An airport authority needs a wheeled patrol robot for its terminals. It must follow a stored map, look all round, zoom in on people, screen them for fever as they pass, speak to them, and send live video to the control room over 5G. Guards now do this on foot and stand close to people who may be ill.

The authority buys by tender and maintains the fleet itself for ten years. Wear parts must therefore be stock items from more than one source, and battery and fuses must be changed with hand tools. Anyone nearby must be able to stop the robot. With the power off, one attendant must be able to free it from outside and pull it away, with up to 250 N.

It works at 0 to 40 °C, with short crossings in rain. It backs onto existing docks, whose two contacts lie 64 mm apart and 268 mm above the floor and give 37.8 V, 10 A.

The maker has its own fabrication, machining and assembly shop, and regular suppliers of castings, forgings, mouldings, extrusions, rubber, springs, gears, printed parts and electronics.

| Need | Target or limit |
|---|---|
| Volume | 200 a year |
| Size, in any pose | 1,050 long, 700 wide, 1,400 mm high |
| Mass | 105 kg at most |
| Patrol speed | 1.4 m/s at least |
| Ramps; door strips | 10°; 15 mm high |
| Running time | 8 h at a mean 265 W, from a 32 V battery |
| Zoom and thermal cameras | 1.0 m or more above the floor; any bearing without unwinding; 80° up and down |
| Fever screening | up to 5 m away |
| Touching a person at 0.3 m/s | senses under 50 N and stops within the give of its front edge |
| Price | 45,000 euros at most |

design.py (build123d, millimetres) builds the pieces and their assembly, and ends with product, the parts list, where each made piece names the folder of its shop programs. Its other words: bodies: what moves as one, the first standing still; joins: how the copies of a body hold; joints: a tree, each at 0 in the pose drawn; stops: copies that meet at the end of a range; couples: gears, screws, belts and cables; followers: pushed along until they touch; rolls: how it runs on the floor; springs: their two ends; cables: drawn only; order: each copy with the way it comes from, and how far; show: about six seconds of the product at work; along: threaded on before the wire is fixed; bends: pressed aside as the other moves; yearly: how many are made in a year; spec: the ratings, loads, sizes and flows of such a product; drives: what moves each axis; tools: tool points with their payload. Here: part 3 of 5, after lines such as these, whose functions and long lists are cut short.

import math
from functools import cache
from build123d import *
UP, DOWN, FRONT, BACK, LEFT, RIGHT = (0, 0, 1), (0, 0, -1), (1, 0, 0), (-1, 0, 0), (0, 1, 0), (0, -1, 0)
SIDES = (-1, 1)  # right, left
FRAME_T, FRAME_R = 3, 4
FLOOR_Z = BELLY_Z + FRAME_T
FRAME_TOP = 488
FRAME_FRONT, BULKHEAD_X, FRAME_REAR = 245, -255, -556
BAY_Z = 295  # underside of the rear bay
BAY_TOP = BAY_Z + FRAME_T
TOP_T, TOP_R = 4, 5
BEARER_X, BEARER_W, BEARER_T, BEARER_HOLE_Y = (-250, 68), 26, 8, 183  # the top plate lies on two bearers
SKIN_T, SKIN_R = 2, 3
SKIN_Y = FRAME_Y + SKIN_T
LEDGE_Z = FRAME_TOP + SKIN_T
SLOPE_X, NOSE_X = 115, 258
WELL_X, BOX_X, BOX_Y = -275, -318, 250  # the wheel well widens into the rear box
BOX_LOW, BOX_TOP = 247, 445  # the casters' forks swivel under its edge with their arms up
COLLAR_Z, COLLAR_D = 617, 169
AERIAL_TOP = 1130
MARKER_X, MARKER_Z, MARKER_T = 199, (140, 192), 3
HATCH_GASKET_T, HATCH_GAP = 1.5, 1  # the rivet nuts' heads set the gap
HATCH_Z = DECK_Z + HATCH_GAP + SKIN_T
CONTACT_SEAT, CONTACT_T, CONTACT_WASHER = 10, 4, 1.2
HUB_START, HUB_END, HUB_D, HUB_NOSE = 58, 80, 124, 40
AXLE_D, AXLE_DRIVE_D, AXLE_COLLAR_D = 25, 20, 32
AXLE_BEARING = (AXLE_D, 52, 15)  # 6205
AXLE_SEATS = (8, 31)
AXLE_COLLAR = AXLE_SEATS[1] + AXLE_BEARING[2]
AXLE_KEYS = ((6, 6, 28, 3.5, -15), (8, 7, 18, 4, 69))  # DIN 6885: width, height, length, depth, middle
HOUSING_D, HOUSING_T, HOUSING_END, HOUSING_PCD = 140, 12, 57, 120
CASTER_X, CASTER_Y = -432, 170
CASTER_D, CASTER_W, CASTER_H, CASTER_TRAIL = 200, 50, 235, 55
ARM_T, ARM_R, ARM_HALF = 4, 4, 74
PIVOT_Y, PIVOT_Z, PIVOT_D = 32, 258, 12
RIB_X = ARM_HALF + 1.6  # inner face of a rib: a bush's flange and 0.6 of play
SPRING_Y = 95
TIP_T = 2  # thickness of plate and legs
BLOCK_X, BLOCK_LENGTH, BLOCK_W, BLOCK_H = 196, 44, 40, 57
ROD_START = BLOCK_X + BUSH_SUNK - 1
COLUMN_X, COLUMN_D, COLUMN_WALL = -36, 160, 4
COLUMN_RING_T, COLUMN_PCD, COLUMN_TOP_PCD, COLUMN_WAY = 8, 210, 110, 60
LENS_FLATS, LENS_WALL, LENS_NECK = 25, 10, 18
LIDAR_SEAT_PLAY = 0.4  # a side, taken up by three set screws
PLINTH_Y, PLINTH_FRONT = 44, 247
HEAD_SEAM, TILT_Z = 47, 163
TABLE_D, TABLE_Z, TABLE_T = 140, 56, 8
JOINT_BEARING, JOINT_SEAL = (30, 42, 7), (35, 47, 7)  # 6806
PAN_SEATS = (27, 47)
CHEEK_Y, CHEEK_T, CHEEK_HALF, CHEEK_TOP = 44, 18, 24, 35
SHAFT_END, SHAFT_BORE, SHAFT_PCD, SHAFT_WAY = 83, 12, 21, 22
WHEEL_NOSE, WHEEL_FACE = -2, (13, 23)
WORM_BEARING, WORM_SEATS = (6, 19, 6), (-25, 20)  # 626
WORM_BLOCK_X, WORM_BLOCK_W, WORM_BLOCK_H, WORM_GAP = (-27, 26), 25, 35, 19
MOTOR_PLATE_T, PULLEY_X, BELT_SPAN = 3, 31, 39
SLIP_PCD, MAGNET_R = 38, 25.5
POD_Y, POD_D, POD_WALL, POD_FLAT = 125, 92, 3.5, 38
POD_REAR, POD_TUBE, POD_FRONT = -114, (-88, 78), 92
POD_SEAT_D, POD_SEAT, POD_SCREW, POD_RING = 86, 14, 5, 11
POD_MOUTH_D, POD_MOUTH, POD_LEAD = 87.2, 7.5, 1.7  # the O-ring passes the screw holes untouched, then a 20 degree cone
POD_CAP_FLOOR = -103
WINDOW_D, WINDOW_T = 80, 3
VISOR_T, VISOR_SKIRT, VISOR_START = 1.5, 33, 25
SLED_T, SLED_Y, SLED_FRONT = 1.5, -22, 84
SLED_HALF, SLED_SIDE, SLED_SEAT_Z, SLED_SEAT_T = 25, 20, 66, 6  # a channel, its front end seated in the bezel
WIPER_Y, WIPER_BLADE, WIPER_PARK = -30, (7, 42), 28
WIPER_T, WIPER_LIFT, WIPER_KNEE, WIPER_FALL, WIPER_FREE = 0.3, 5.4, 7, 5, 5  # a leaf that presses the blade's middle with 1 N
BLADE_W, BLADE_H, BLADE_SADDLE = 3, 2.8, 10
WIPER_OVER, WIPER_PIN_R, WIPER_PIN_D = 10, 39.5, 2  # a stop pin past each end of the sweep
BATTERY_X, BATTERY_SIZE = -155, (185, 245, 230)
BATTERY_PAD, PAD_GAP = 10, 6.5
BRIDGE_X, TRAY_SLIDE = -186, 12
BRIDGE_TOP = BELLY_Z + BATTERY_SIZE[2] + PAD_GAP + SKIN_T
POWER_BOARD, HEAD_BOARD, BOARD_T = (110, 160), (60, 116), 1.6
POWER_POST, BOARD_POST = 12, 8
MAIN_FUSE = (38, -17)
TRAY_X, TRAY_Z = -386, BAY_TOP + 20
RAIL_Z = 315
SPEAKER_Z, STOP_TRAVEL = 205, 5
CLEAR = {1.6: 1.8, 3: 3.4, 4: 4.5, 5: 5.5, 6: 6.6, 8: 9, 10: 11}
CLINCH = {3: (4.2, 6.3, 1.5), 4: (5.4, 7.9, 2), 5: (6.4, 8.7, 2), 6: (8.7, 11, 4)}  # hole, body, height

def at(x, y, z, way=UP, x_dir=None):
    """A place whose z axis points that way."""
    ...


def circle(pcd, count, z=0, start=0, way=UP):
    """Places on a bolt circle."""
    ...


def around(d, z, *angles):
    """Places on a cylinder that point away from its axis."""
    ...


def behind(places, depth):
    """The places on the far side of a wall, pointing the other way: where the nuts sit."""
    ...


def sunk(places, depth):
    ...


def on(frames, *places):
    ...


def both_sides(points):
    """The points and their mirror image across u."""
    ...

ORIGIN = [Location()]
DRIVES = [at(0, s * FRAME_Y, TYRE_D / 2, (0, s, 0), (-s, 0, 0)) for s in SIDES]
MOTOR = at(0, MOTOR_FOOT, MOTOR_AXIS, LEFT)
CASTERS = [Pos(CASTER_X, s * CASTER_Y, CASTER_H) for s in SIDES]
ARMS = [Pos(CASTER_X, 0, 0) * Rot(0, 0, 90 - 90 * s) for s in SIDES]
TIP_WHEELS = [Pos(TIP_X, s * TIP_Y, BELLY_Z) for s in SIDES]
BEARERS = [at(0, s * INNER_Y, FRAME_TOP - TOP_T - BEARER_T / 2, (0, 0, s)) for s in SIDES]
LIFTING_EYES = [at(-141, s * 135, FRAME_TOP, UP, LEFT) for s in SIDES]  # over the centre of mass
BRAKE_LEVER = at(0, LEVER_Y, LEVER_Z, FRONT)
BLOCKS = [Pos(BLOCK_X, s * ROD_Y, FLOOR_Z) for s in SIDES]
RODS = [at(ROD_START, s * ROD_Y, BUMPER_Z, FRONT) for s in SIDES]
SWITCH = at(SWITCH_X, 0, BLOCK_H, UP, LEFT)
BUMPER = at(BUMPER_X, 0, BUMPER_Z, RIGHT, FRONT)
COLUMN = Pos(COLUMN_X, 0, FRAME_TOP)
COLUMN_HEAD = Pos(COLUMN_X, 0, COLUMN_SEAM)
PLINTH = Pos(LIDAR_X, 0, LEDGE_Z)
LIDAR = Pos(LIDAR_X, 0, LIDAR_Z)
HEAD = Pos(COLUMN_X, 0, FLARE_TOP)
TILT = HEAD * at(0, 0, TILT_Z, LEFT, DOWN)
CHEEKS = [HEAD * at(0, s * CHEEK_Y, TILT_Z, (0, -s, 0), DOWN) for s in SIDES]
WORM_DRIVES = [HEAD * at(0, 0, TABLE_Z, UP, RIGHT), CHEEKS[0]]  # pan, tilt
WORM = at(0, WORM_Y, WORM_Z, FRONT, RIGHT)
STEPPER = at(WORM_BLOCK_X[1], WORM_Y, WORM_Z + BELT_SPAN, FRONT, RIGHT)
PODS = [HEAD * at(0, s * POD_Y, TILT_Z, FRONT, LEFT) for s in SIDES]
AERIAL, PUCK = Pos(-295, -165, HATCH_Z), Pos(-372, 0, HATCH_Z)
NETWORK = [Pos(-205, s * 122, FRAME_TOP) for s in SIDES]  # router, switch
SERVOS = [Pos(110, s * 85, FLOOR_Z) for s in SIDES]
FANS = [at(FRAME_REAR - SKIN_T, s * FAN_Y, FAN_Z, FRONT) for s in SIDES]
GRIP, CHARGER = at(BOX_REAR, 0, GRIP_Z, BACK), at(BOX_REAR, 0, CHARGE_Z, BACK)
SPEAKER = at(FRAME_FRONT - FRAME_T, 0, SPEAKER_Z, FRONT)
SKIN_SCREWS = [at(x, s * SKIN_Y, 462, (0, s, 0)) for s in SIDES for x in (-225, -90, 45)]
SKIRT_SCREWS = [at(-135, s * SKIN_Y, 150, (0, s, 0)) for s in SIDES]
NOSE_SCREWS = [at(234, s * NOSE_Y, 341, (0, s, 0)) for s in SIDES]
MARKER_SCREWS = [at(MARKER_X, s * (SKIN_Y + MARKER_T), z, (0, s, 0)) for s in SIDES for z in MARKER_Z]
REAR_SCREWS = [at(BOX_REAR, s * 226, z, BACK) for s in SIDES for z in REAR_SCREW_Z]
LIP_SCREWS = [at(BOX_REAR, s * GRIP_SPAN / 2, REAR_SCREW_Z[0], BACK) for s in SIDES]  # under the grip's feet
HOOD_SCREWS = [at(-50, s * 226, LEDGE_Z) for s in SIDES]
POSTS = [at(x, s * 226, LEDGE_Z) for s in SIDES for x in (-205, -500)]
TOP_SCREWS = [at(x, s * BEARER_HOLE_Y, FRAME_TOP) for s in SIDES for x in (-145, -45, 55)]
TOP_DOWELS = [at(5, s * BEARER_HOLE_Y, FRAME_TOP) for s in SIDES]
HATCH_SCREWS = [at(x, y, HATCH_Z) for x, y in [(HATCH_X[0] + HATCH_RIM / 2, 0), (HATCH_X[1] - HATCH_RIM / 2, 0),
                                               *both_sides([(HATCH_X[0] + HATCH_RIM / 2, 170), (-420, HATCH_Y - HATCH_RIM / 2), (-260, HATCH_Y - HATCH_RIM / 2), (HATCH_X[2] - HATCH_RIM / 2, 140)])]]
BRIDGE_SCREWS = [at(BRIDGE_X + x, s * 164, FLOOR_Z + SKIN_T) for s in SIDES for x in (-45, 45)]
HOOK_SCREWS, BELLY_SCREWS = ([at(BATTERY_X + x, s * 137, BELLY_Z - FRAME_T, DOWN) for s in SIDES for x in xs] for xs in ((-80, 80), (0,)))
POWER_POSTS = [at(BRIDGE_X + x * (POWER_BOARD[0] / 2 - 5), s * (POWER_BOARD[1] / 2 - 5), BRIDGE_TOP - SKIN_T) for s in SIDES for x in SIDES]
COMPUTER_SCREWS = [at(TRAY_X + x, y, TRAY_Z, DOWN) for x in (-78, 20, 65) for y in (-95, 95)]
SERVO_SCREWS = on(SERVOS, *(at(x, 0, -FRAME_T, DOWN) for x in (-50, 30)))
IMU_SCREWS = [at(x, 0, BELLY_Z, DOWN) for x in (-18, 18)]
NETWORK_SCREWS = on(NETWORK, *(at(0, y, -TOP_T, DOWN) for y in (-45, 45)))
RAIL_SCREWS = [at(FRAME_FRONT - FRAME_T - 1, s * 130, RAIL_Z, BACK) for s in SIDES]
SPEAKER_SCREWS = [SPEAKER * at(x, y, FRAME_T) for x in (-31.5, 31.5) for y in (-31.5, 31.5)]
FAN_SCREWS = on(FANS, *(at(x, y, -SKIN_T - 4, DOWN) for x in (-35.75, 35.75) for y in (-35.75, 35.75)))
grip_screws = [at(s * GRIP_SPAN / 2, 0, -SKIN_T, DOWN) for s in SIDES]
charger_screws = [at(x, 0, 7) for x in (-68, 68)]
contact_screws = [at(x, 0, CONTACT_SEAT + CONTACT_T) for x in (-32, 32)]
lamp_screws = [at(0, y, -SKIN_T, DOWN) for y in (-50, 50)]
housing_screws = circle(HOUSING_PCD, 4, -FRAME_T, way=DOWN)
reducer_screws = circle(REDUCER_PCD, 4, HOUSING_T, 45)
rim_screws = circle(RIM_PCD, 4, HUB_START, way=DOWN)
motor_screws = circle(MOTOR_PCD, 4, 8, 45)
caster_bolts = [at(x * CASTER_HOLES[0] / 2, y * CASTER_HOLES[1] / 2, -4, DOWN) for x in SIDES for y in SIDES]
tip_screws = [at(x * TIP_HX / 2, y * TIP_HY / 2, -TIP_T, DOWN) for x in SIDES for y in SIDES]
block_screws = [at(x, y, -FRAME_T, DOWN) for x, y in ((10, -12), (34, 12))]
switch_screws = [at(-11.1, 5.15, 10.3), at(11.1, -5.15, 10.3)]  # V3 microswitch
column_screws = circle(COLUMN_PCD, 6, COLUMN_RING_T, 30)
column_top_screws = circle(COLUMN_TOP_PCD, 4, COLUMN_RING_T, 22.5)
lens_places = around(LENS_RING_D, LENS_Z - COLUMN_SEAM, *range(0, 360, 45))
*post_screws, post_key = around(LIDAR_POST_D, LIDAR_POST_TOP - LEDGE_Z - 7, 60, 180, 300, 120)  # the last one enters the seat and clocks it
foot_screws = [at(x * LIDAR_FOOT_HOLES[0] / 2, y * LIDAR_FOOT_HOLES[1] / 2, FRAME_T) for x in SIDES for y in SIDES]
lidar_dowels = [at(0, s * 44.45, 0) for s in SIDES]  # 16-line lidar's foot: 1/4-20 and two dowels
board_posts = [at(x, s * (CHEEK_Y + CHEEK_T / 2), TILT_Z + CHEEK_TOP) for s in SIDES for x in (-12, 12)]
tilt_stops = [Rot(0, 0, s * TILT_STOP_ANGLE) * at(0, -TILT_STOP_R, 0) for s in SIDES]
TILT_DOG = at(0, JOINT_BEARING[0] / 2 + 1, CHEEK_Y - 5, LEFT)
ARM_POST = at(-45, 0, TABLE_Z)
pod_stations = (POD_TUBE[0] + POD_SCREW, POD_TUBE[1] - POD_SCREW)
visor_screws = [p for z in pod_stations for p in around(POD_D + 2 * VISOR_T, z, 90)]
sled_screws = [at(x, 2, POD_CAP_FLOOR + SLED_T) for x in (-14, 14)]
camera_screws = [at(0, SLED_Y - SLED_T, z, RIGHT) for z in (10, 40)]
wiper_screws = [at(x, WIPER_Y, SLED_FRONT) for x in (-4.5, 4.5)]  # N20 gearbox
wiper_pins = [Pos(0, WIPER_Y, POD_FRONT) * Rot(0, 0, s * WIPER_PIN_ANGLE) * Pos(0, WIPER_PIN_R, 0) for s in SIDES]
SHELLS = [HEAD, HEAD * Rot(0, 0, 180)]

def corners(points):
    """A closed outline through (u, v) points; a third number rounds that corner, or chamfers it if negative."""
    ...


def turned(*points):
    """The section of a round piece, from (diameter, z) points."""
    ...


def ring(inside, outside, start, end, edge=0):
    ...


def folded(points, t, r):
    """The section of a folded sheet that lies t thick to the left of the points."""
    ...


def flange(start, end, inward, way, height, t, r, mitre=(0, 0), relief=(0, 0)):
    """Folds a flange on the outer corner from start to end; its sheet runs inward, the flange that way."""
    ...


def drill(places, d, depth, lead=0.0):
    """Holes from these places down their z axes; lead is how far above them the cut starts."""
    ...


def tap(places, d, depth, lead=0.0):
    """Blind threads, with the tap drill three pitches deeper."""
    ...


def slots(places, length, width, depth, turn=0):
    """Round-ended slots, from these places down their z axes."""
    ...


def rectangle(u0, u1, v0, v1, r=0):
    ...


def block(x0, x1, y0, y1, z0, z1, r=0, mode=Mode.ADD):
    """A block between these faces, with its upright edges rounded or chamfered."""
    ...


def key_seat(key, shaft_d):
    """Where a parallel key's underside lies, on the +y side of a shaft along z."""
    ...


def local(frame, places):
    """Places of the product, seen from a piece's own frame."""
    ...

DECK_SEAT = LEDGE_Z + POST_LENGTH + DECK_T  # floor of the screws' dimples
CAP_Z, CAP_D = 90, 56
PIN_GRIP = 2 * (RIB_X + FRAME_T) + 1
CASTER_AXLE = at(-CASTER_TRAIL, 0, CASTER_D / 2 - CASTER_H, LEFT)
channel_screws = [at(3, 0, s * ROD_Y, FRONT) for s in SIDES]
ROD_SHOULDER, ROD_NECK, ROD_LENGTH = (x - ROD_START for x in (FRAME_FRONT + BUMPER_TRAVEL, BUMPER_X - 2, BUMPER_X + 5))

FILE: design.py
@cache
def make_stepper_rotor():
    with BuildPart() as rotor:
        revolve(turned((0, -25.8), (22, -25.8), (22, -8.2), (5, -8.2), (5, 22, -0.3), (0, 22)), Axis.Z)
        block(2, 3, -3, 3, 5, 22, mode=Mode.SUBTRACT)
    return rotor.part


PULLEY_OD, PULLEY_SCREWS = 9.68, around(13, 3, 0, 90)


@cache
def make_pulley():  # GT2, 16 teeth
    with BuildPart() as pulley:
        revolve(turned((5, 0), (13, 0), (13, 7), (PULLEY_OD, 7), (PULLEY_OD, 14), (13, 14), (13, 15), (5, 15)), Axis.Z)
        drill(circle(PULLEY_OD - 0.3, 16, 14, 11), 1.2, 7)
        drill(PULLEY_SCREWS, 3, 5, 1)
    return pulley.part


@cache
def make_belt():
    with BuildPart() as belt:
        with BuildSketch():
            SlotCenterToCenter(BELT_SPAN, PULLEY_OD + 1.6)
            SlotCenterToCenter(BELT_SPAN, PULLEY_OD, mode=Mode.SUBTRACT)
        extrude(amount=3, both=True)
    return belt.part


@cache
def make_home_sensor():
    with BuildPart() as sensor:
        block(-4, 4, -29, 5, 0, 3, 2)
        add(Solid.make_cylinder(2.5, WORM_BLOCK_H - WHEEL_FACE[1] - 1.5, Plane((0, -25, 0), z_dir=DOWN)))
        drill([at(0, 0, 3)], 3.2, 3)
    return sensor.part


@cache
def make_slip_stator():
    with BuildPart() as stator:
        with BuildSketch():
            SlotCenterToCenter(SLIP_PCD, 7)
            Circle(12)
        extrude(amount=2)
        revolve(ring(0, 16, -36, 0), Axis.Z)
        drill([at(0, 0, 2)], 8.3, 30)
        drill(circle(SLIP_PCD, 2, 2), 3.2, 2)
    return stator.part


@cache
def make_slip_rotor():
    with BuildPart() as rotor:
        revolve(ring(0, 8, -27.8, 12), Axis.Z)
        for s in SIDES:
            block(-5, 5, s * 3, s * 5, 5, 12, mode=Mode.SUBTRACT)
    return rotor.part


ARM_POST_LENGTH = 30


@cache
def make_rotor_arm():
    x = ARM_POST.position.X
    with BuildPart() as arm:
        extrude(corners(both_sides([(6, 7, 1), (-9, 7, 3), (-16, 4.5, 3), (x - 5, 4.5, 3)])), SLED_T)
        block(-4.5, 7, -3.08, 3.08, 0, SLED_T, mode=Mode.SUBTRACT)  # fork for the rotor's flats
        drill([at(x, 0, SLED_T)], CLEAR[3], SLED_T)
    return arm.part


def board(size, holes, pegs=()):
    with BuildPart() as pcb:
        block(-size[0] / 2, size[0] / 2, -size[1] / 2, size[1] / 2, 0, BOARD_T, 3)
        drill([at(x, y, BOARD_T) for x, y in holes], 3.2, BOARD_T)
        for x, y in pegs:
            drill([at(x, y, BOARD_T)], 2.4, BOARD_T)
    return pcb.part


HEAD_BOARD_HOLES = [(p.position.X, p.position.Y) for p in board_posts]
POWER_BOARD_HOLES = [(p.position.X - BRIDGE_X, p.position.Y) for p in POWER_POSTS]


@cache
def make_head_board():
    return board(HEAD_BOARD, HEAD_BOARD_HOLES)


@cache
def make_power_board():
    return board(POWER_BOARD, POWER_BOARD_HOLES, [MAIN_FUSE])


# ================================================================ pods

POD_SPOT = POD_Y - SHAFT_END
POD_PLUG_D = 32
POD_GROOVE_D, POD_THREAD = POD_SEAT_D - 2.3, 4.5
POD_DOWEL = at(POD_SPOT, 0, SHAFT_PCD / 2, FRONT)


def pod_seat(face, way, play=0.0):
    """The stepped seat in an end of the tube, from its mouth inward; with play, the spigot that goes into it."""
    return [(d - play, face + way * z) for d, z in ((POD_MOUTH_D, 0), (POD_MOUTH_D, POD_MOUTH - 3 * play), (POD_SEAT_D, POD_MOUTH + POD_LEAD - 3 * play))]


@cache
def pod_section():
    """The extrusion: a tube with two flats inside."""
    with BuildSketch() as room:
        Circle(POD_D / 2 - POD_WALL)
        Rectangle(2 * POD_FLAT, POD_D, mode=Mode.INTERSECT)
    return Face(Wire.make_circle(POD_D / 2), [room.face().outer_wire()])


@cache
def make_pod_tube():
    rear, front = POD_TUBE
    with BuildPart() as tube:
        extrude(Pos(0, 0, rear) * pod_section(), front - rear, dir=UP)
        drill([at(0, 0, front), at(0, 0, rear, DOWN)], POD_SEAT_D, POD_SEAT + 0.5)
        for face, way in ((rear, 1), (front, -1)):
            revolve(turned((0, face), *pod_seat(face, way)), Axis.Z, mode=Mode.SUBTRACT)
        drill([POD_DOWEL], 3, 5)
        drill([at(POD_SPOT, 0, 0, FRONT)], JOINT_SEAL[0] + 0.5, 0, 5)
        drill([at(POD_SPOT, 0, 0, FRONT)], SHAFT_BORE, 5)
        drill(on([at(POD_SPOT, 0, 0, FRONT)], *circle(SHAFT_PCD, 4, 0, 45)), CLEAR[4], 5)
        drill([at(-POD_D / 2, 0, 0, BACK)], POD_PLUG_D, 9)  # way for the driver
        drill([p for z in pod_stations for p in around(POD_D, z, 90, 270)], CLEAR[3], 5)
    return tube.part


def pod_spigot(face, way):
    """The O-ring groove of a spigot that starts at this face, and two blind threads on its wet side."""
    revolve(ring(POD_GROOVE_D, POD_D, face + way * POD_RING - 1, face + way * POD_RING + 1), Axis.Z, mode=Mode.SUBTRACT)
    tap(around(POD_MOUTH_D, face + way * POD_SCREW, 90, 270), 3, POD_THREAD)


BEZEL_BORE = 72


@cache
def make_pod_bezel():
    face, spigot = POD_TUBE[1], POD_SEAT_D - 0.1
    with BuildPart() as bezel:
        revolve(turned((BEZEL_BORE, face - POD_SEAT, -0.5), (spigot, face - POD_SEAT, -0.6), *pod_seat(face, -1, 0.1)[::-1], (POD_D, face, -0.4), (POD_D, POD_FRONT, 3.5), (WINDOW_D + 0.3, POD_FRONT, -0.3),
                       (WINDOW_D + 0.3, POD_FRONT - WINDOW_T), (BEZEL_BORE, POD_FRONT - WINDOW_T)), Axis.Z)
        pod_spigot(face, -1)
    return bezel.part


@cache
def make_wiper_bezel():
    plain = make_pod_bezel()
    with BuildPart() as bezel:
        add(plain)
        drill(wiper_pins, WIPER_PIN_D, 5.5)
    return bezel.part


@cache
def make_pod_cap():
    face, spigot = POD_TUBE[0], POD_SEAT_D - 0.1
    with BuildPart() as cap:
        revolve(turned((0, POD_REAR), (POD_D, POD_REAR, 22), (POD_D, face, -0.4), *pod_seat(face, 1, 0.1), (spigot, face + POD_SEAT, -0.6), (BEZEL_BORE, face + POD_SEAT, -0.5), (BEZEL_BORE, POD_CAP_FLOOR, 6),
                       (0, POD_CAP_FLOOR)), Axis.Z)
        pod_spigot(face, 1)
        tap(sunk(sled_screws, SLED_T), 3, 6)
    return cap.part


@cache
def make_pod_plug():
    with BuildPart() as plug:
        revolve(turned((0, -2), (POD_PLUG_D - 1, -2), (POD_PLUG_D + 1.4, -0.3), (POD_PLUG_D + 1.4, 0), (POD_PLUG_D, 0), (POD_PLUG_D + 0.6, 2), (POD_PLUG_D, 4), (POD_PLUG_D, 5, -0.5), (0, 5)), Axis.Z)
    return plug.part


@cache
def make_right_visor():
    r, out, rear, peak, cheek = POD_D / 2, POD_D / 2 + VISOR_T, POD_TUBE[0] - 4, POD_FRONT + 8, POD_FRONT - 24
    with BuildPart() as visor:
        revolve(Rot(0, 0, VISOR_START) * ring(POD_D, 2 * out, rear, peak), Axis.Z, 180 - VISOR_START)
        sweep_back = Edge.make_helix(6 * (peak - cheek), peak - cheek, r, lefthand=True)  # the front edge falls back over the last 60 degrees
        add(Rot(0, 0, 180) * Pos(0, 0, cheek) * Solid.sweep(ring(POD_D - 2, 2 * out + 2, 0, 40), sweep_back, is_frenet=True), mode=Mode.SUBTRACT)
        skirt = [(rear, 0), (rear, -12, 10), (rear + 18, -VISOR_SKIRT, 10), (cheek - 10, -VISOR_SKIRT, 6), (cheek, 0)]
        extrude(Plane((-r, 0, 0), x_dir=UP, z_dir=BACK) * corners(skirt), VISOR_T, dir=BACK)
        drill(visor_screws, CLEAR[3], 4)
    return visor.part


@cache
def make_left_visor():
    return mirror(make_right_visor(), Plane.YZ)


SLED_WAY = at(6, SLED_Y, -46, LEFT)


@cache
def make_sled():
    rear, front, flat = POD_CAP_FLOOR + 8, SLED_SEAT_Z + SLED_SEAT_T + 3, SLED_HALF - 2 * SLED_T
    plan = [(SLED_FRONT, 8), (front + 3, 8), (front, flat), (rear, flat), (rear - 3, 20), (POD_CAP_FLOOR, 20)]
    with BuildPart() as sled:
        extrude(Plane((0, SLED_Y, 0), x_dir=UP, z_dir=LEFT) * corners(both_sides(plan)), SLED_T, dir=RIGHT)
        for s in SIDES:
            flange((s * SLED_HALF, SLED_Y - SLED_T, rear), (s * SLED_HALF, SLED_Y - SLED_T, front), (-s, 0, 0), LEFT, SLED_SIDE, SLED_T, SLED_T, (0, 3))
        flange((-20, SLED_Y - SLED_T, POD_CAP_FLOOR), (20, SLED_Y - SLED_T, POD_CAP_FLOOR), UP, LEFT, 33, SLED_T, SLED_T)
        flange((-8, SLED_Y, SLED_FRONT), (8, SLED_Y, SLED_FRONT), DOWN, RIGHT, 12.5, SLED_T, SLED_T)
        drill(sled_screws + camera_screws, CLEAR[3], SLED_T)
        drill(wiper_screws, CLEAR[1.6], SLED_T)
        drill([SLED_WAY], 10, SLED_T)  # for the wiper's lead
        drill([at(0, WIPER_Y, SLED_FRONT)], 4.2, SLED_T)
    return sled.part


@cache
def make_sled_seat():  # holds the sled's front end in the bezel
    under = SLED_Y - SLED_T
    side = [(-BEZEL_BORE, 8.5), (under, 8.5), (under, SLED_HALF, 2 * SLED_T), (under + SLED_SIDE - 0.3, SLED_HALF), (under + SLED_SIDE - 0.3, 22.5), (22.5, 22.5, 22)]
    with BuildPart() as seat:
        revolve(ring(0, BEZEL_BORE - 0.1, 0, SLED_SEAT_T), Axis.Z)
        extrude(Rot(0, 0, 90) * corners(both_sides(side)), SLED_SEAT_T, dir=UP, mode=Mode.SUBTRACT)
    return seat.part


def camera(rear, lens):
    with BuildPart() as body:
        block(-22, 22, SLED_Y, -SLED_Y, rear, 50, 3)
        revolve(turned((0, 50), *lens), Axis.Z)
        block(-8, 8, -5, 5, rear - 6, rear, 1)  # socket
        drill(sunk(camera_screws, SLED_T), 3, 6)
    return body.part


@cache
def make_zoom_camera():
    return camera(-30, [(40, 50), (40, 74), (43, 74), (43, 87, -0.5), (36, 87), (30, 83), (0, 85)])


@cache
def make_thermal_core():
    return camera(-2, [(30, 50), (30, 58), (43, 66), (43, 87, -0.5), (38, 87), (34, 83), (0, 86)])


def window(hole):
    with BuildPart() as pane:
        revolve(ring(0, WINDOW_D, POD_FRONT - WINDOW_T, POD_FRONT), Axis.Z)
        if hole:
            drill([at(0, WIPER_Y, POD_FRONT)], hole, WINDOW_T)
    return pane.part


@cache
def make_wiper_motor():  # N20 gear motor
    with BuildPart() as motor:
        block(-6, 6, -5, 5, -9, 0)
        block(-6, 6, -5, 5, -24, -9, 3)
        block(-6, 6, -5, 5, -30, -24, 1)  # encoder
        revolve(ring(0, 4, 0, 0.7), Axis.Z)
        drill([at(0, 0, 0.7)], 3.1, 6)
        drill([at(x, 0, 0) for x in (-4.5, 4.5)], 1.6, 3)
    return motor.part


WIPER_ARM_Z = POD_FRONT + WIPER_LIFT - (SLED_FRONT - SLED_T)
WIPER_TIP = WIPER_ARM_Z + 5.5
SADDLE_LINE = [(x, (WIPER_KNEE - x) * math.tan(math.radians(WIPER_FALL))) for x in ((sum(WIPER_BLADE) + s * BLADE_SADDLE) / 2 for s in SIDES)]


@cache
def make_wiper_shaft():
    with BuildPart() as shaft:
        revolve(ring(0, 3, -5, WIPER_TIP), Axis.Z)
        block(-2, 2, 1, 2, WIPER_ARM_Z - 1, WIPER_TIP, mode=Mode.SUBTRACT)
    return shaft.part


@cache
def make_wiper_arm():
    """Two nuts clamp it on the shaft's flat, and set its height."""
    tip = SADDLE_LINE[1][0] - 0.1
    with BuildPart() as arm:
        extrude(Plane.XZ * folded([(-5, 0), (WIPER_KNEE, 0), SADDLE_LINE[1]], WIPER_T, 2), 5, both=True)
        extrude(corners(both_sides([(tip, 2.5, 1), (WIPER_KNEE - 1, 2.5), (3, 4.5, 3), (-4.5, 4.5, 4)])), WIPER_LIFT, both=True, mode=Mode.INTERSECT)
        with BuildSketch():
            Circle(1.6)
            with Locations((0, 2.1)):
                Rectangle(4, 2, mode=Mode.SUBTRACT)
        extrude(amount=WIPER_T, mode=Mode.SUBTRACT)
    return arm.part

@cache
def make_wiper_blade():
    back, half = BLADE_H - WIPER_LIFT, BLADE_W / 2
    with BuildPart() as blade:
        section = corners([(-half, back), (half, back), (half, back - 1), (0.2, -WIPER_LIFT), (-0.2, -WIPER_LIFT), (-half, back - 1)])
        extrude(Plane.YZ.offset(WIPER_BLADE[0]) * section, WIPER_BLADE[1] - WIPER_BLADE[0], dir=FRONT)
        extrude(Plane.XZ * corners([*SADDLE_LINE, *((x, back) for x, _ in SADDLE_LINE[::-1])]), half, both=True)
    return blade.part


# ================================================================ bought electrics


def unit(x, y, z, screws=(), d=4, fins=0, sockets=()):
    """A case that stands on z = 0, with tapped feet, cooling fins on top, and sockets."""
    with BuildPart() as case:
        block(*x, *y, 0, z, 3)
        for k in range(fins):
            u = x[0] + (k + 1) * (x[1] - x[0]) / (fins + 1)
            block(u - 2, u + 2, y[0], y[1], z - min(14, z / 4), z, mode=Mode.SUBTRACT)
        for socket_box in sockets:
            block(*socket_box)
        if screws:
            drill([at(p.position.X, p.position.Y, 0, DOWN) for p in screws], d, 8)
    return case.part


def feet(frame, screws, x=(-1e3, 1e3), y=(-100, 100)):
    """The screws that go into the unit at this place, in its frame."""
    return [p for p in local(frame, screws) if x[0] < p.position.X < x[1] and y[0] < p.position.Y < y[1]]


COMPUTER = Pos(TRAY_X, 0, TRAY_Z + FRAME_T)
IMU = Pos(0, 0, FLOOR_Z)
COMPUTER_FEET, GRAPHICS_FEET = feet(COMPUTER, COMPUTER_SCREWS, (30, 104)), feet(COMPUTER, COMPUTER_SCREWS, (-104, 30))
SERVO_FEET, NETWORK_FEET, IMU_FEET = feet(SERVOS[0], SERVO_SCREWS), feet(NETWORK[0], NETWORK_SCREWS), feet(IMU, IMU_SCREWS)


@cache
def make_battery():
    x, y, z = BATTERY_SIZE
    return unit((-x / 2, x / 2), (-y / 2, y / 2), z, sockets=[(58, 82, -48, -16, z, z + 14), (63, 77, 35, 49, z, z + 14)])  # its leads leave the top


@cache
def make_computer():
    return unit((27, 104), (-115, 115), 192, COMPUTER_FEET, fins=8, sockets=[(40, 90, 115, 119, z, z + 16) for z in (30, 70, 110, 150)])


@cache
def make_graphics_box():
    return unit((-103, 27), (-175, 175), 192, GRAPHICS_FEET, sockets=[(-107, -103, y - 40, y + 40, 50, 130) for y in (-110, 110)])


@cache
def make_servo_driver():
    return unit((-62, 42), (-17, 17), 76, SERVO_FEET, sockets=[(-55, -15, -6, 6, 76, 88), (-8, 12, -5, 5, 76, 84), (18, 36, -5, 5, 76, 84)])


@cache
def make_router():
    return unit((-45, 45), (-58, 58), 32, NETWORK_FEET, fins=7, sockets=[(-30, 30, 58, 61, 7, 21)])


@cache
def make_network_switch():
    return unit((-45, 45), (-58, 58), 28, NETWORK_FEET, sockets=[(x - 7, x + 7, -61, -58, z - 5.5, z + 5.5) for x in (-24, -8, 8, 24) for z in (8, 20)])


@cache
def make_inertial_unit():
    return unit((-26, 26), (-20, 20), 24, IMU_FEET)


RAIL = at(FRAME_FRONT - FRAME_T, 0, RAIL_Z, BACK, LEFT)


@cache
def make_rail():  # 35 mm top hat rail
    with BuildPart() as rail:
        extrude(Plane.YZ * folded([(-17.5, 6.5), (-13.5, 6.5), (-13.5, 0), (13.5, 0), (13.5, 6.5), (17.5, 6.5)], 1, 0.8), 140, both=True)
        drill(local(RAIL, RAIL_SCREWS), CLEAR[5], 1)
    return rail.part


@cache
def rail_device(width, height, depth):
    """A device that clips on the rail, with its terminals stepped back."""
    with BuildPart() as device:
        side = both_sides([(depth, height / 2 - 14, 2), (depth - 18, height / 2 - 14), (depth - 18, height / 2, 2), (4, height / 2), (4, 17.5), (6.2, 16.8), (6.5, 16.8), (6.5, 17.5), (7.5, 17.5)])
        extrude(Plane((0, 0, 0), x_dir=UP, z_dir=BACK) * corners(side), width / 2, both=True)
    return device.part


@cache
def make_speaker():
    with BuildPart() as speaker:
        block(-39, 39, -39, 39, -2, 0, 7)
        revolve(turned((0, -2), (72, -2), (44, -20), (50, -20), (50, -34), (0, -34)), Axis.Z)
        revolve(turned((0, 0), (68, 0), (20, -14), (0, -10)), Axis.Z, mode=Mode.SUBTRACT)
        drill(local(SPEAKER, SPEAKER_SCREWS), 4, 6)
    return speaker.part


@cache
def make_fan():
    with BuildPart() as fan:
        block(-40, 40, -40, 40, 0, 25, 4)
        revolve(ring(35, 76.4, 0, 25), Axis.Z, mode=Mode.SUBTRACT)
        block(-39, 39, -2, 2, 0, 3)
        block(-2, 2, -39, 39, 0, 3)
        for k in range(7):
            add(Rot(0, 0, k * 360 / 7) * Pos(16, 0, 14) * Rot(40, 0, 0) * Solid.make_box(20, 22, 1, Plane((0, -11, 0))))
        drill(local(FANS[0], FAN_SCREWS[:4]), 3.8, 31)
    return fan.part


@cache
def make_fan_filter():
    with BuildPart() as cassette:
        block(-42, 42, -42, 42, -4, 0, 5)
        for y in range(-28, 29, 8):
            slots([at(0, y, 0)], 58, 5.5, 4)
        drill(local(FANS[0] * Pos(0, 0, -SKIN_T), FAN_SCREWS[:4]), 5.2, 4)
    return cassette.part


@cache
def make_panel_body():  # 22 mm panel device
    with BuildPart() as body:
        revolve(turned((0, 1), (20.2, 1), (20.2, 9), (18.2, 9), (18.2, 11), (29.5, 11, -1), (29.5, 0), (22, 0), (22, -13), (19, -13), (19, -15), (20, -15), (18.5, -18), (0, -18)), Axis.Z)
    return body.part


@cache
def contact_block(width, length):
    """The contacts, which clip on a panel device's stem from behind."""
    with BuildPart() as contacts:
        block(-14.75, 14.75, -14.75, 14.75, -19, -13, 2)
        block(-width / 2, width / 2, -length / 2, length / 2, -47, -19, 1)
        revolve(turned((0, -13), (19, -13), (19, -15), (20.1, -15), (20.1, -18), (0, -18)), Axis.Z, mode=Mode.SUBTRACT)
    return contacts.part


@cache
def make_stop_head():
    with BuildPart() as head:
        revolve(turned((0, 1 + STOP_TRAVEL), (20, 1 + STOP_TRAVEL), (20, 9), (18, 9), (18, 20), (40, 20, 1), (40, 36, 9), (0, 39)), Axis.Z)
    return head.part


@cache
def make_switch_knob():
    with BuildPart() as knob:
        revolve(turned((0, 1.1), (20, 1.1), (20, 8.9), (18, 8.9), (18, 11.1), (26, 11.1), (26, 16), (0, 16)), Axis.Z)
        block(-4, 4, -19, 19, 14, 30, 3)
    return knob.part


RELEASE_SPINDLE, RELEASE_WIRES, WIRE_D = 8, (-23, -29), 1.5  # a quarter turn winds up 7 mm of both wires
release_wires = [at(-(RELEASE_SPINDLE + WIRE_D) / 2, 25, z, LEFT) for z in RELEASE_WIRES]


def bored_for_spindle(piece):
    with BuildPart() as part:
        add(piece)
        drill([at(0, 0, 1)], RELEASE_SPINDLE + 0.2, 42)
    return part.part


@cache
def make_release_case():
    blank = bored_for_spindle(contact_block(42, 50))
    with BuildPart() as case:
        add(blank)
        drill(release_wires, WIRE_D + 1, 28)
    return case.part


@cache
def make_release_knob():
    plain = make_switch_knob()
    with BuildPart() as knob:
        add(plain)
        revolve(ring(0, RELEASE_SPINDLE, -40, 2), Axis.Z)
    return knob.part


@cache
def make_sonar():
    with BuildPart() as sonar:
        revolve(turned((0, -24), (26, -24, -1), (26, -9), (29.4, -2.5), (29.4, -SKIN_T), (28, -SKIN_T), (28, 0), (42, 0), (40, 3), (25, 3), (24, 1.5), (21, 1.5), (20, 2.5), (0, 2.5)), Axis.Z)
    return sonar.part


@cache
def make_microphone():
    with BuildPart() as mic:
        revolve(turned((0, -4), (11.6, -4), (12.6, -3), (12.6, 0), (15, 0), (14, 2), (0, 2.5)), Axis.Z)
    return mic.part


@cache
def make_side_eye():
    with BuildPart() as eye:
        block(-17, 17, -7, 7, 0.5, 3, 6.9)
        revolve(turned((0, -12), (11, -12), (13.4, -3.8), (13.4, -3.4), (12, -3.4), (12, 1), (0, 1)), Axis.Z)
    return eye.part


@cache
def make_lamp_pad():
    with BuildPart() as pad:
        block(-45, 45, -80, 80, 0, 4, 22)
        drill([at(0, 0, 4)], 12, 4)
        drill(lamp_screws, 10.2, SKIN_T + 4)
    return pad.part


@cache
def make_lamp_base():
    with BuildPart() as base:
        block(-46, 46, -81, 81, 4, 16, 23)
        fillet(base.edges().group_by(Axis.Z)[-1], 3)
        add([Solid.make_cylinder(5, 4, Plane((0, p.position.Y, 0))) for p in lamp_screws])
        drill(sunk(lamp_screws, SKIN_T), 4, 12)
    return base.part


@cache
def make_lamp_lens():
    with BuildPart() as lens:
        block(-40, 40, -75, 75, 16, 28, 18)
        fillet(lens.edges().group_by(Axis.Z)[-1], 7)
    return lens.part


def stud():
    revolve(turned((0, -16), (16, -16, -1), (16, 0), (0, 0)), Axis.Z)


@cache
def make_aerial_foot():
    with BuildPart() as foot:
        revolve(turned((0, 0), (30, 0), (30, 6, -1), (23, 6), (23, 44, -1), (0, 44)), Axis.Z)
        stud()
    return foot.part


@cache
def make_aerial_rod():
    top = AERIAL_TOP - HATCH_Z
    with BuildPart() as rod:
        revolve(turned((0, 44), (21, 44), (21, top - 16), (24, top - 16), (24, top, 4), (0, top)), Axis.Z)
    return rod.part


@cache
def make_puck():
    with BuildPart() as puck:
        revolve(turned((0, 0), (108, 0), (114, 12, 6), (100, 28, 14), (0, 33)), Axis.Z)
        stud()
    return puck.part


# ================================================================ standard parts


def hexagon(across):
    return corners([(across / math.sqrt(3) * math.cos(k * math.pi / 3), across / math.sqrt(3) * math.sin(k * math.pi / 3)) for k in range(6)])


def socket(top, across, depth):
    extrude(Pos(0, 0, top) * hexagon(across), depth, dir=DOWN, mode=Mode.SUBTRACT)


CAP_HEAD = {1.6: (3, 1.5), 3: (5.5, 2.5), 4: (7, 3), 5: (8.5, 4), 6: (10, 5), 6.35: (9.5, 4.76), 8: (13, 6)}  # head, key
BUTTON_HEAD = {3: (5.7, 1.65, 2), 4: (7.6, 2.2, 2.5), 5: (9.5, 2.75, 3), 6: (10.5, 3.3, 4)}  # head, height, key
NYLON = {3: (3.2, 7, 0.5), 5: (5.3, 10, 1)}  # washer's bore, outside, thickness
PAN_HEAD = {3.5: (6.6, 2.9), 4.2: (8, 3.5), 4.8: (9.1, 4)}
HEXAGON = {3: (5.5, 0, 2.4, 4), 5: (8, 0, 4.7, 6.2), 8: (13, 5.3, 6.8, 9.2), 10: (16, 6.4, 8.4, 11.4)}  # flats, bolt's head, nut, lock nut


@cache
def standard(name):
    """A standard part by its name: a screw's shank points down from z = 0, a nut stands on it."""
    kind, size = name.split()
    d, length = [*map(float, size.lstrip("M").split("x")), 0][:2]
    shank = [(d, 0), (d, -length, -0.1 * d), (0, -length)]
    with BuildPart() as part:
        if kind in ("ISO4762", "UNC"):
            revolve(turned((0, d), (CAP_HEAD[d][0], d, -0.1 * d), (CAP_HEAD[d][0], 0), *shank), Axis.Z)
            socket(d, CAP_HEAD[d][1], 0.55 * d)
        elif kind == "ISO7380":
            head, high, key = BUTTON_HEAD[d]
            revolve(turned((0, high), (0.5 * head, high), (0.88 * head, 0.5 * high, 0.4 * d), (head, 0.15 * high), (head, 0), *shank), Axis.Z)
            socket(high, key, 0.6 * high)
        elif kind == "ISO10642":
            revolve(turned((0, 0), (2.24 * d, 0), (d, -0.62 * d), *shank[1:]), Axis.Z)
            socket(0, 0.6 * d, 0.4 * d)
        elif kind == "TAPPING":
            head, high = PAN_HEAD[d]
            revolve(turned((0, high), (head, high, 0.55 * high), (head, 0), (d, 0), (d, 0.8 * d - length), (0.2 * d, -length), (0, -length)), Axis.Z)
            socket(high, 0.6 * d, 0.5 * high)
        elif kind == "ISO4017":
            extrude(hexagon(HEXAGON[d][0]), HEXAGON[d][1])
            revolve(turned((0, 0), *shank), Axis.Z)
        elif kind == "ISO4026":
            revolve(turned((0, 0), *shank), Axis.Z)
            socket(0, d / 2, 0.45 * d)
        elif kind == "ISO10511":
            across, _, high, overall = HEXAGON[d]
            extrude(hexagon(across), high)
            revolve(turned((0, high), (0.94 * across, high), (0.94 * across, overall, -0.08 * d), (0, overall)), Axis.Z)
            Hole(d / 2)
        elif kind == "ISO4032":
            extrude(hexagon(HEXAGON[d][0]), HEXAGON[d][2])
            Hole(d / 2)
        elif kind == "NYLON":
            revolve(ring(*NYLON[d][:2], 0, NYLON[d][2]), Axis.Z)
        elif kind == "ISO4035":
            extrude(hexagon(24), 8)
            Hole(d / 2)
        elif kind == "ISO7089":
            revolve(ring(d + 1, 30, 0, 3), Axis.Z)
        elif kind == "CLINCH":
            hole, body, high = CLINCH[d]
            revolve(turned((d, -0.9), (hole, -0.9), (hole, 0), (body, 0), (body, high), (d, high)), Axis.Z)
        elif kind == "STANDOFF":
            revolve(ring(d, CLINCH[d][0], 0, length), Axis.Z)
        elif kind in ("ISO2338", "MAGNET"):
            revolve(turned((0, 0), (d, 0, -0.08 * d), (d, length, -0.08 * d), (0, length)), Axis.Z)
        elif kind == "ORING":
            Torus((d + length) / 2, length / 2)
    return part.part


@cache
def plain_ring(inside, outside, start, end, edge=0):
    with BuildPart() as part:
        revolve(ring(inside, outside, start, end, edge), Axis.Z)
    return part.part


def inner_ring(bearing):
    bore, outside, width = bearing
    return plain_ring(bore, bore + 0.32 * (outside - bore), 0, width, 0.3)


def outer_ring(bearing):
    bore, outside, width = bearing
    return plain_ring(bore + 0.32 * (outside - bore) + 0.2, outside, 0, width, 0.3) if bore != JOINT_BEARING[0] else make_thin_outer_ring()


@cache
def make_thin_outer_ring():
    bore, outside, width = JOINT_BEARING
    with BuildPart() as part:  # with its balls and shields, which lie back from the faces
        revolve(turned((34.1, 0.6), (37.8, 0.6), (37.8, 0), (outside, 0, -0.3), (outside, width, -0.3), (37.8, width), (37.8, width - 0.6), (34.1, width - 0.6)), Axis.Z)
    return part.part


@cache
def lip_seal(shaft, outside, width):
    with BuildPart() as seal:  # the air side lies on z = 0
        revolve(turned((shaft + 3, 0), (outside, 0, -0.5), (outside, width, -0.5), (outside - 3, width), (outside - 3, 2), (shaft + 5, 2), (shaft + 5, width - 0.5), (shaft + 3, width - 0.5), (shaft, 0.72 * width), (shaft + 3, 2)), Axis.Z)
    return seal.part


@cache
def circlip(inside, outside, thick, gap):
    with BuildPart() as clip:
        revolve(ring(inside, outside, 0, thick), Axis.Z)
        block(-gap / 2, gap / 2, -outside, 0, 0, thick, mode=Mode.SUBTRACT)
    return clip.part


@cache
def parallel_key(key):
    with BuildPart() as part:
        with BuildSketch():
            SlotOverall(key[2], key[0])
        extrude(amount=key[1])
    return part.part


@cache
def make_flanged_bush():
    with BuildPart() as bush:
        revolve(turned((12, 1), (20, 1), (20, 0), (14, 0), (14, -8, -0.5), (12, -8)), Axis.Z)
    return bush.part


@cache
def pillar(d, across, length, stud_length):
    """A hexagon standoff with a stud below and a thread above."""
    with BuildPart() as part:
        extrude(hexagon(across), length)
        revolve(turned((0, 0), (d, 0), (d, -stud_length, -0.1 * d), (0, -stud_length)), Axis.Z)
        drill([at(0, 0, length)], d, min(2 * d, length - 1.5))
    return part.part


@cache
def make_isolator():
    with BuildPart() as mount:
        revolve(turned((0, 7), (6, 7), (6, 0), (20, 0), (20, 2), (18, 10), (20, 18), (20, 20), (6, 20), (6, 13), (0, 13)), Axis.Z)
    return mount.part


EYE_BOLT_D = 8  # thread, major diameter
EYE_BOLT_PITCH = 1.25  # thread pitch
EYE_BOLT_L = 13  # thread length below the collar
EYE_BOLT_COLLAR = 20  # collar diameter
EYE_BOLT_E = 6  # collar height
EYE_BOLT_OUTER = 36  # ring, outer diameter
EYE_BOLT_INNER = 20  # ring, inner diameter
EYE_BOLT_H = 36  # from the seat to the ring's top


def make_eye_bolt_bolt():
    wire = (EYE_BOLT_OUTER - EYE_BOLT_INNER) / 2
    middle = EYE_BOLT_H - EYE_BOLT_OUTER / 2
    with BuildPart() as bolt:
        Cylinder(EYE_BOLT_D / 2, EYE_BOLT_L, align=(Align.CENTER, Align.CENTER, Align.MAX))
        chamfer(bolt.faces().sort_by(Axis.Z)[0].edges(), EYE_BOLT_PITCH * 0.6)
        # the collar rises as a cone into the ring
        Cylinder(EYE_BOLT_COLLAR / 2, 0.45 * EYE_BOLT_E, align=(Align.CENTER, Align.CENTER, Align.MIN))
        with Locations((0, 0, 0.45 * EYE_BOLT_E)):
            Cone(0.49 * EYE_BOLT_COLLAR, 0.28 * wire, 0.55 * EYE_BOLT_E, align=(Align.CENTER, Align.CENTER, Align.MIN))
        with Locations(Location((0, 0, middle), (90, 0, 0))):
            Torus(EYE_BOLT_OUTER / 2 - wire / 2, wire / 2)
    return bolt.part


@cache
def make_rivet_nut():
    with BuildPart() as nut:
        revolve(turned((4, HATCH_GAP), (9, HATCH_GAP), (9, 0), (6, 0), (6, -15, -0.5), (0, -15), (0, -13), (4, -13)), Axis.Z)
    return nut.part


@cache
def grommet(hole, bore, t, lip=2.5):
    """A rubber ring in a sheet that lies from z = -t to 0."""
    rim = hole + 2 * lip
    with BuildPart() as part:
        revolve(turned((bore, 2, 0.8), (rim, 2, 1.2), (rim, 0), (hole, 0), (hole, -t), (rim, -t), (rim, -t - 2, 1.2), (bore, -t - 2, 0.8)), Axis.Z)
    return part.part


@cache
def make_rubber_bush():
    with BuildPart() as bush:
        revolve(turned((8, 2), (16, 2, 0.5), (16, 0), (12, 0), (12, -1.4, -0.3), (8, -1.4)), Axis.Z)
    return bush.part


TERMINAL_T, TERMINAL_WIRE = 0.8, Pos(17.8, 0, 2.5)


@cache
def make_ring_terminal():
    with BuildPart() as terminal:
        revolve(ring(5.3, 9.5, 0, TERMINAL_T), Axis.Z)
        block(4, 9, -2, 2, 0, TERMINAL_T)
        add(Solid.make_cylinder(2.45, 10.5, Plane(TERMINAL_WIRE.position, z_dir=BACK)))
    return terminal.part


@cache
def make_wire_saddle():
    with BuildPart() as saddle:
        block(-9, 9, -17, 17, 0, 1.5, 2)
        extrude(Plane.YZ * rectangle(-15.5, 15.5, 0, 18.5, 3), 4, both=True)
        extrude(Plane.YZ * rectangle(-14, 14, 1.5, 17, 1.5), 4, both=True, mode=Mode.SUBTRACT)
        block(-4, 4, -0.5, 0.5, 16, 19, mode=Mode.SUBTRACT)  # the cables are pushed in here
    return saddle.part


@cache
def panel_nut(d, across):
    with BuildPart() as nut:
        extrude(hexagon(across), 6)
        Hole(d / 2)
    return nut.part


# ================================================================ assembly

MARKERS = [at(MARKER_X, s * (SKIN_Y + MARKER_T), MARKER_Z[0], (0, s, 0), (-s, 0, 0)) for s in SIDES]
AXLE_BEARINGS = on(DRIVES, *(Pos(0, 0, z) for z in AXLE_SEATS))
PIVOTS = [at(CASTER_X, s * PIVOT_Y, PIVOT_Z, BACK) for s in SIDES]
PAN_BEARINGS = on([HEAD], *(Pos(0, 0, z) for z in PAN_SEATS))
TILT_BEARINGS = on(CHEEKS, Pos(0, 0, WHEEL_NOSE - JOINT_BEARING[2]))
WORMS, STEPPERS = on(WORM_DRIVES, WORM), on(WORM_DRIVES, STEPPER)
WORM_BEARINGS = on(WORMS, *(Pos(0, 0, z) for z in WORM_SEATS))
SLEEVES = behind(CHEEKS, JOINT_BEARING[2] - WHEEL_NOSE)
CONTACT_NUTS = [p * Rot(0, 0, 90 - 90 * s) for p, s in zip(behind(on([CHARGER], *contact_screws), CONTACT_T + CONTACT_SEAT + CONTACT_WASHER), SIDES)]
POD_TUBES = [PODS[0], PODS[1] * Rot(0, 0, 180)]

PLACES = {
    # frame
    "Floor": ORIGIN,
    "Right wall": ORIGIN,
    "Left wall": ORIGIN,
    "Front wall": ORIGIN,
    "Rear bay": ORIGIN,
    "Pivot rib": [Pos(CASTER_X + x, 0, 0) for x in (-RIB_X - FRAME_T, RIB_X)],
    "Bearer": BEARERS,
    "Top plate": ORIGIN,
    "Top plate dowel": sunk(TOP_DOWELS, TOP_T + BEARER_T),
    "Top plate screw": TOP_SCREWS,
    "Edge trim": [Pos(0, 0, FRAME_TOP)],
    "Lifting eye": LIFTING_EYES,
    "Eye nut": behind(LIFTING_EYES, TOP_T),
    "Battery bridge": ORIGIN,
    "Battery tray": ORIGIN,
    "Battery pad": [Pos(BRIDGE_X, s * 105, BRIDGE_TOP - SKIN_T - BATTERY_PAD) for s in SIDES],
    "Computer tray": ORIGIN,
    "Floor nut": behind(BRIDGE_SCREWS, SKIN_T + FRAME_T) + behind(HOOK_SCREWS + BELLY_SCREWS, 2 * FRAME_T),
    "Wall nut": behind(SKIN_SCREWS + SKIRT_SCREWS + HOOD_SCREWS + POSTS, SKIN_T + FRAME_T) + behind(NOSE_SCREWS + REAR_SCREWS, 2 * SKIN_T + FRAME_T),
    "Marker nut": behind(MARKER_SCREWS, MARKER_T + SKIN_T + FRAME_T),
    "Rail nut": behind(RAIL_SCREWS, 1 + FRAME_T),
    "Bay nut": behind(LIP_SCREWS, SKIN_T + FRAME_T),
    # skin
    "Hood": ORIGIN,
    "Right skin": ORIGIN,
    "Left skin": ORIGIN,
    "Skin gusset": [at(BOX_X - 8 - s, s * (BOX_Y - SKIN_T), BOX_TOP, (s, 0, 0), (0, s, 0)) for s in SIDES],
    "Rear skin": ORIGIN,
    "Hatch": ORIGIN,
    "Hatch gasket": ORIGIN,
    "Grip": [GRIP],
    "Grip screw": on([GRIP], *grip_screws),
    "Deck cover": ORIGIN,
    "Deck gasket": [Pos(0, 0, LEDGE_Z)],
    "Aerial plate": behind([AERIAL], SKIN_T),
    "Collar ring": [Pos(COLUMN_X, 0, COLLAR_Z)],
    "Side marker": MARKERS,
    "Charge block": [CHARGER],
    "Charge contact": on([CHARGER], *contact_screws),
    "Deck post": POSTS,
    "Skin screw": SKIN_SCREWS,
    "Skirt screw": SKIRT_SCREWS,
    "Rear screw": REAR_SCREWS + LIP_SCREWS,
    "Hood screw": HOOD_SCREWS[:1] + sunk(HOOD_SCREWS[1:], -TERMINAL_T),
    "Nose screw": NOSE_SCREWS,
    "Deck washer": sunk(POSTS, LEDGE_Z - DECK_SEAT),
    "Deck screw": sunk(POSTS, LEDGE_Z - DECK_SEAT - NYLON[5][2]),
    "Marker screw": MARKER_SCREWS,
    "Rear skin nut": behind(on([CHARGER], *charger_screws), 7 + SKIN_T),
    "Hatch nut": sunk(HATCH_SCREWS, SKIN_T + HATCH_GAP),
    "Hatch screw": HATCH_SCREWS,
    "Charge block screw": on([CHARGER], *charger_screws),
    "Contact screw": on([CHARGER], *contact_screws),
    "Contact sleeve": sunk(CONTACT_NUTS, CONTACT_WASHER + CONTACT_SEAT),
    "Contact washer": sunk(CONTACT_NUTS, CONTACT_WASHER),
    "Contact nut": CONTACT_NUTS,
    "Contact terminal": sunk(CONTACT_NUTS, -HEXAGON[5][2]),
    "Terminal nut": sunk(CONTACT_NUTS, -HEXAGON[5][2] - TERMINAL_T),
    "Frame terminal": [HOOD_SCREWS[1] * Rot(0, 0, -90)],
    # drive wheels
    "Bearing housing": DRIVES,
    "Axle": DRIVES,
    "Axle spacer": on(DRIVES, Pos(0, 0, AXLE_SEATS[0] + AXLE_BEARING[2])),
    "Hub": DRIVES,
    "Spoke guard": DRIVES,
    "Hub cap": on(DRIVES, Pos(0, 0, CAP_Z)),
    "Rim": DRIVES,
    "Tyre": DRIVES,
    "Axle inner ring": AXLE_BEARINGS,
    "Axle outer ring": AXLE_BEARINGS,
    "Housing circlip": on(DRIVES, Pos(0, 0, AXLE_COLLAR)),
    "Axle circlip": on(DRIVES, Pos(0, 0, AXLE_SEATS[0] - 1.2)),
    "Axle seal": on(DRIVES, at(0, 0, HOUSING_END, DOWN)),
    "Reducer key": on(DRIVES, key_seat(AXLE_KEYS[0], AXLE_DRIVE_D)),
    "Hub key": on(DRIVES, key_seat(AXLE_KEYS[1], AXLE_D)),
    "Axle washer": on(DRIVES, Pos(0, 0, HUB_END)),
    "Axle nut": on(DRIVES, Pos(0, 0, HUB_END + 5)),
    "Reducer case": DRIVES,
    "Reducer output": DRIVES,
    "Reducer input": on(DRIVES, MOTOR),
    "Motor stator": on(DRIVES, MOTOR),
    "Motor brake": on(DRIVES, MOTOR),
    "Brake lever": on(DRIVES, MOTOR * BRAKE_LEVER),
    "Motor encoder": on(DRIVES, MOTOR),
    "Motor rotor": on(DRIVES, MOTOR),
    "Housing screw": on(DRIVES, *housing_screws),
    "Reducer screw": on(DRIVES, *reducer_screws),
    "Motor screw": on(on(DRIVES, MOTOR), *motor_screws),
    "Rim screw": on(DRIVES, *rim_screws),
    # casters
    "Caster arm": ARMS,
    "Pivot pin": PIVOTS,
    "Caster spring": on(ARMS, Pos(0, SPRING_Y, CASTER_H + ARM_T)),
    "Spring guide": on(ARMS, at(0, SPRING_Y, BAY_Z, DOWN)),
    "Arm bush": on(ARMS, *(at(s * ARM_HALF, PIVOT_Y, PIVOT_Z, (s, 0, 0)) for s in SIDES)),
    "Pin circlip": on(PIVOTS, Pos(0, 0, PIN_GRIP / 2), at(0, 0, -PIN_GRIP / 2, DOWN)),
    "Arm bolt": on(ARMS, at(0, SPRING_Y, BAY_Z, DOWN)),
    "Arm nut": on(ARMS, Pos(0, SPRING_Y, BAY_TOP)),
    "Caster plate": CASTERS,
    "Caster fork": CASTERS,
    "Caster wheel": on(CASTERS, CASTER_AXLE),
    "Caster bolt": on(CASTERS, *caster_bolts),
    "Caster nut": behind(on(CASTERS, *caster_bolts), 4 + ARM_T),
    "Anti-tip fork": TIP_WHEELS,
    "Anti-tip wheel": TIP_WHEELS,
    "Anti-tip screw": on(TIP_WHEELS, *tip_screws),
    "Anti-tip nut": behind(on(TIP_WHEELS, *tip_screws), TIP_T + FRAME_T),
    # bumper
    "Bumper channel": [BUMPER],
    "Bumper edge": [BUMPER],
    "Bumper rod": RODS,
    "Bumper block": BLOCKS,
    "Bumper flag": RODS,
    "Bumper spring": sunk(RODS, ROD_START - FRAME_FRONT),
    "Rod bush": on(RODS, at(0, 0, 1, DOWN), at(0, 0, BLOCK_X + BLOCK_LENGTH - ROD_START)),
    "Bumper switch": on(BLOCKS, SWITCH),
    "Switch plunger": on(BLOCKS, SWITCH),
    "Block screw": on(BLOCKS, *block_screws),
    "Switch screw": on(on(BLOCKS, SWITCH), *switch_screws),
    "Flag screw": behind(RODS, FRAME_T),
    "Channel bush": on([BUMPER], *behind(channel_screws, 3), *channel_screws),
    "Channel washer": sunk(RODS, -ROD_LENGTH),
    "Channel screw": sunk(RODS, -ROD_LENGTH - 1.2),
    # column and lidar
    "Column flange": [COLUMN],
    "Column tube": [COLUMN * Pos(0, 0, COLUMN_RING_T)],
    "Column lid": [COLUMN_HEAD],
    "Column head": [COLUMN_HEAD],
    "Ring camera": on([COLUMN_HEAD], *lens_places[::2]),
    "Ring lamp": on([COLUMN_HEAD], *lens_places[1::2]),
    "Ring lamp lens": on([COLUMN_HEAD], *lens_places[1::2]),
    "Barrel nut": behind(on([COLUMN_HEAD], *lens_places), LENS_WALL),
    "Column screw": behind(on([COLUMN], *column_screws), COLUMN_RING_T + TOP_T),
    "Column head screw": on([COLUMN_HEAD], *column_top_screws),
    "Lidar plinth": [PLINTH],
    "Plinth gusset": [at(SLOPE_X, s * (PLINTH_Y - SKIN_T - FRAME_T / 2), LEDGE_Z, RIGHT) for s in SIDES],
    "Plinth nut": behind(on([PLINTH], *foot_screws), FRAME_T + SKIN_T),
    "Lidar foot": [PLINTH],
    "Lidar foot screw": on([PLINTH], *foot_screws),
    "Lidar post": [PLINTH],
    "Lidar seat": [LIDAR],
    "Lidar base": [LIDAR],
    "Lidar window": [LIDAR],
    "Lidar cap": [LIDAR],
    "Lidar screw": [LIDAR * at(0, 0, -8, DOWN)],
    "Lidar dowel": sunk(on([LIDAR], *lidar_dowels), 5),
    "Post screw": sunk(on([PLINTH], *post_screws), LIDAR_SEAT_PLAY),
    "Clocking screw": [PLINTH * post_key],
    # head
    "Head base": [HEAD],
    "Pan spindle": [HEAD * Rot(0, 0, -90)],
    "Turntable": [HEAD],
    "Pan spacer": [HEAD * Pos(0, 0, PAN_SEATS[0] + JOINT_BEARING[2])],
    "Cheek": CHEEKS,
    "Tilt shaft": [TILT],
    "Tilt sleeve": SLEEVES,
    "Head shell": SHELLS,
    "Rotor arm": [HEAD * Pos(0, 0, TABLE_Z + ARM_POST_LENGTH)],
    "Head board": [HEAD * Pos(0, 0, TILT_Z + CHEEK_TOP + BOARD_POST)],
    "Pan inner ring": PAN_BEARINGS,
    "Pan outer ring": PAN_BEARINGS,
    "Tilt inner ring": TILT_BEARINGS,
    "Tilt outer ring": TILT_BEARINGS,
    "Tilt shim": on(CHEEKS[:1], Pos(0, 0, WHEEL_NOSE)),
    "Tilt wave washer": on(CHEEKS[1:], Pos(0, 0, WHEEL_NOSE)),
    "Tilt dog": sunk([TILT * TILT_DOG], 8),
    "Tilt stop": sunk(on(CHEEKS[1:], *tilt_stops), 6.5),
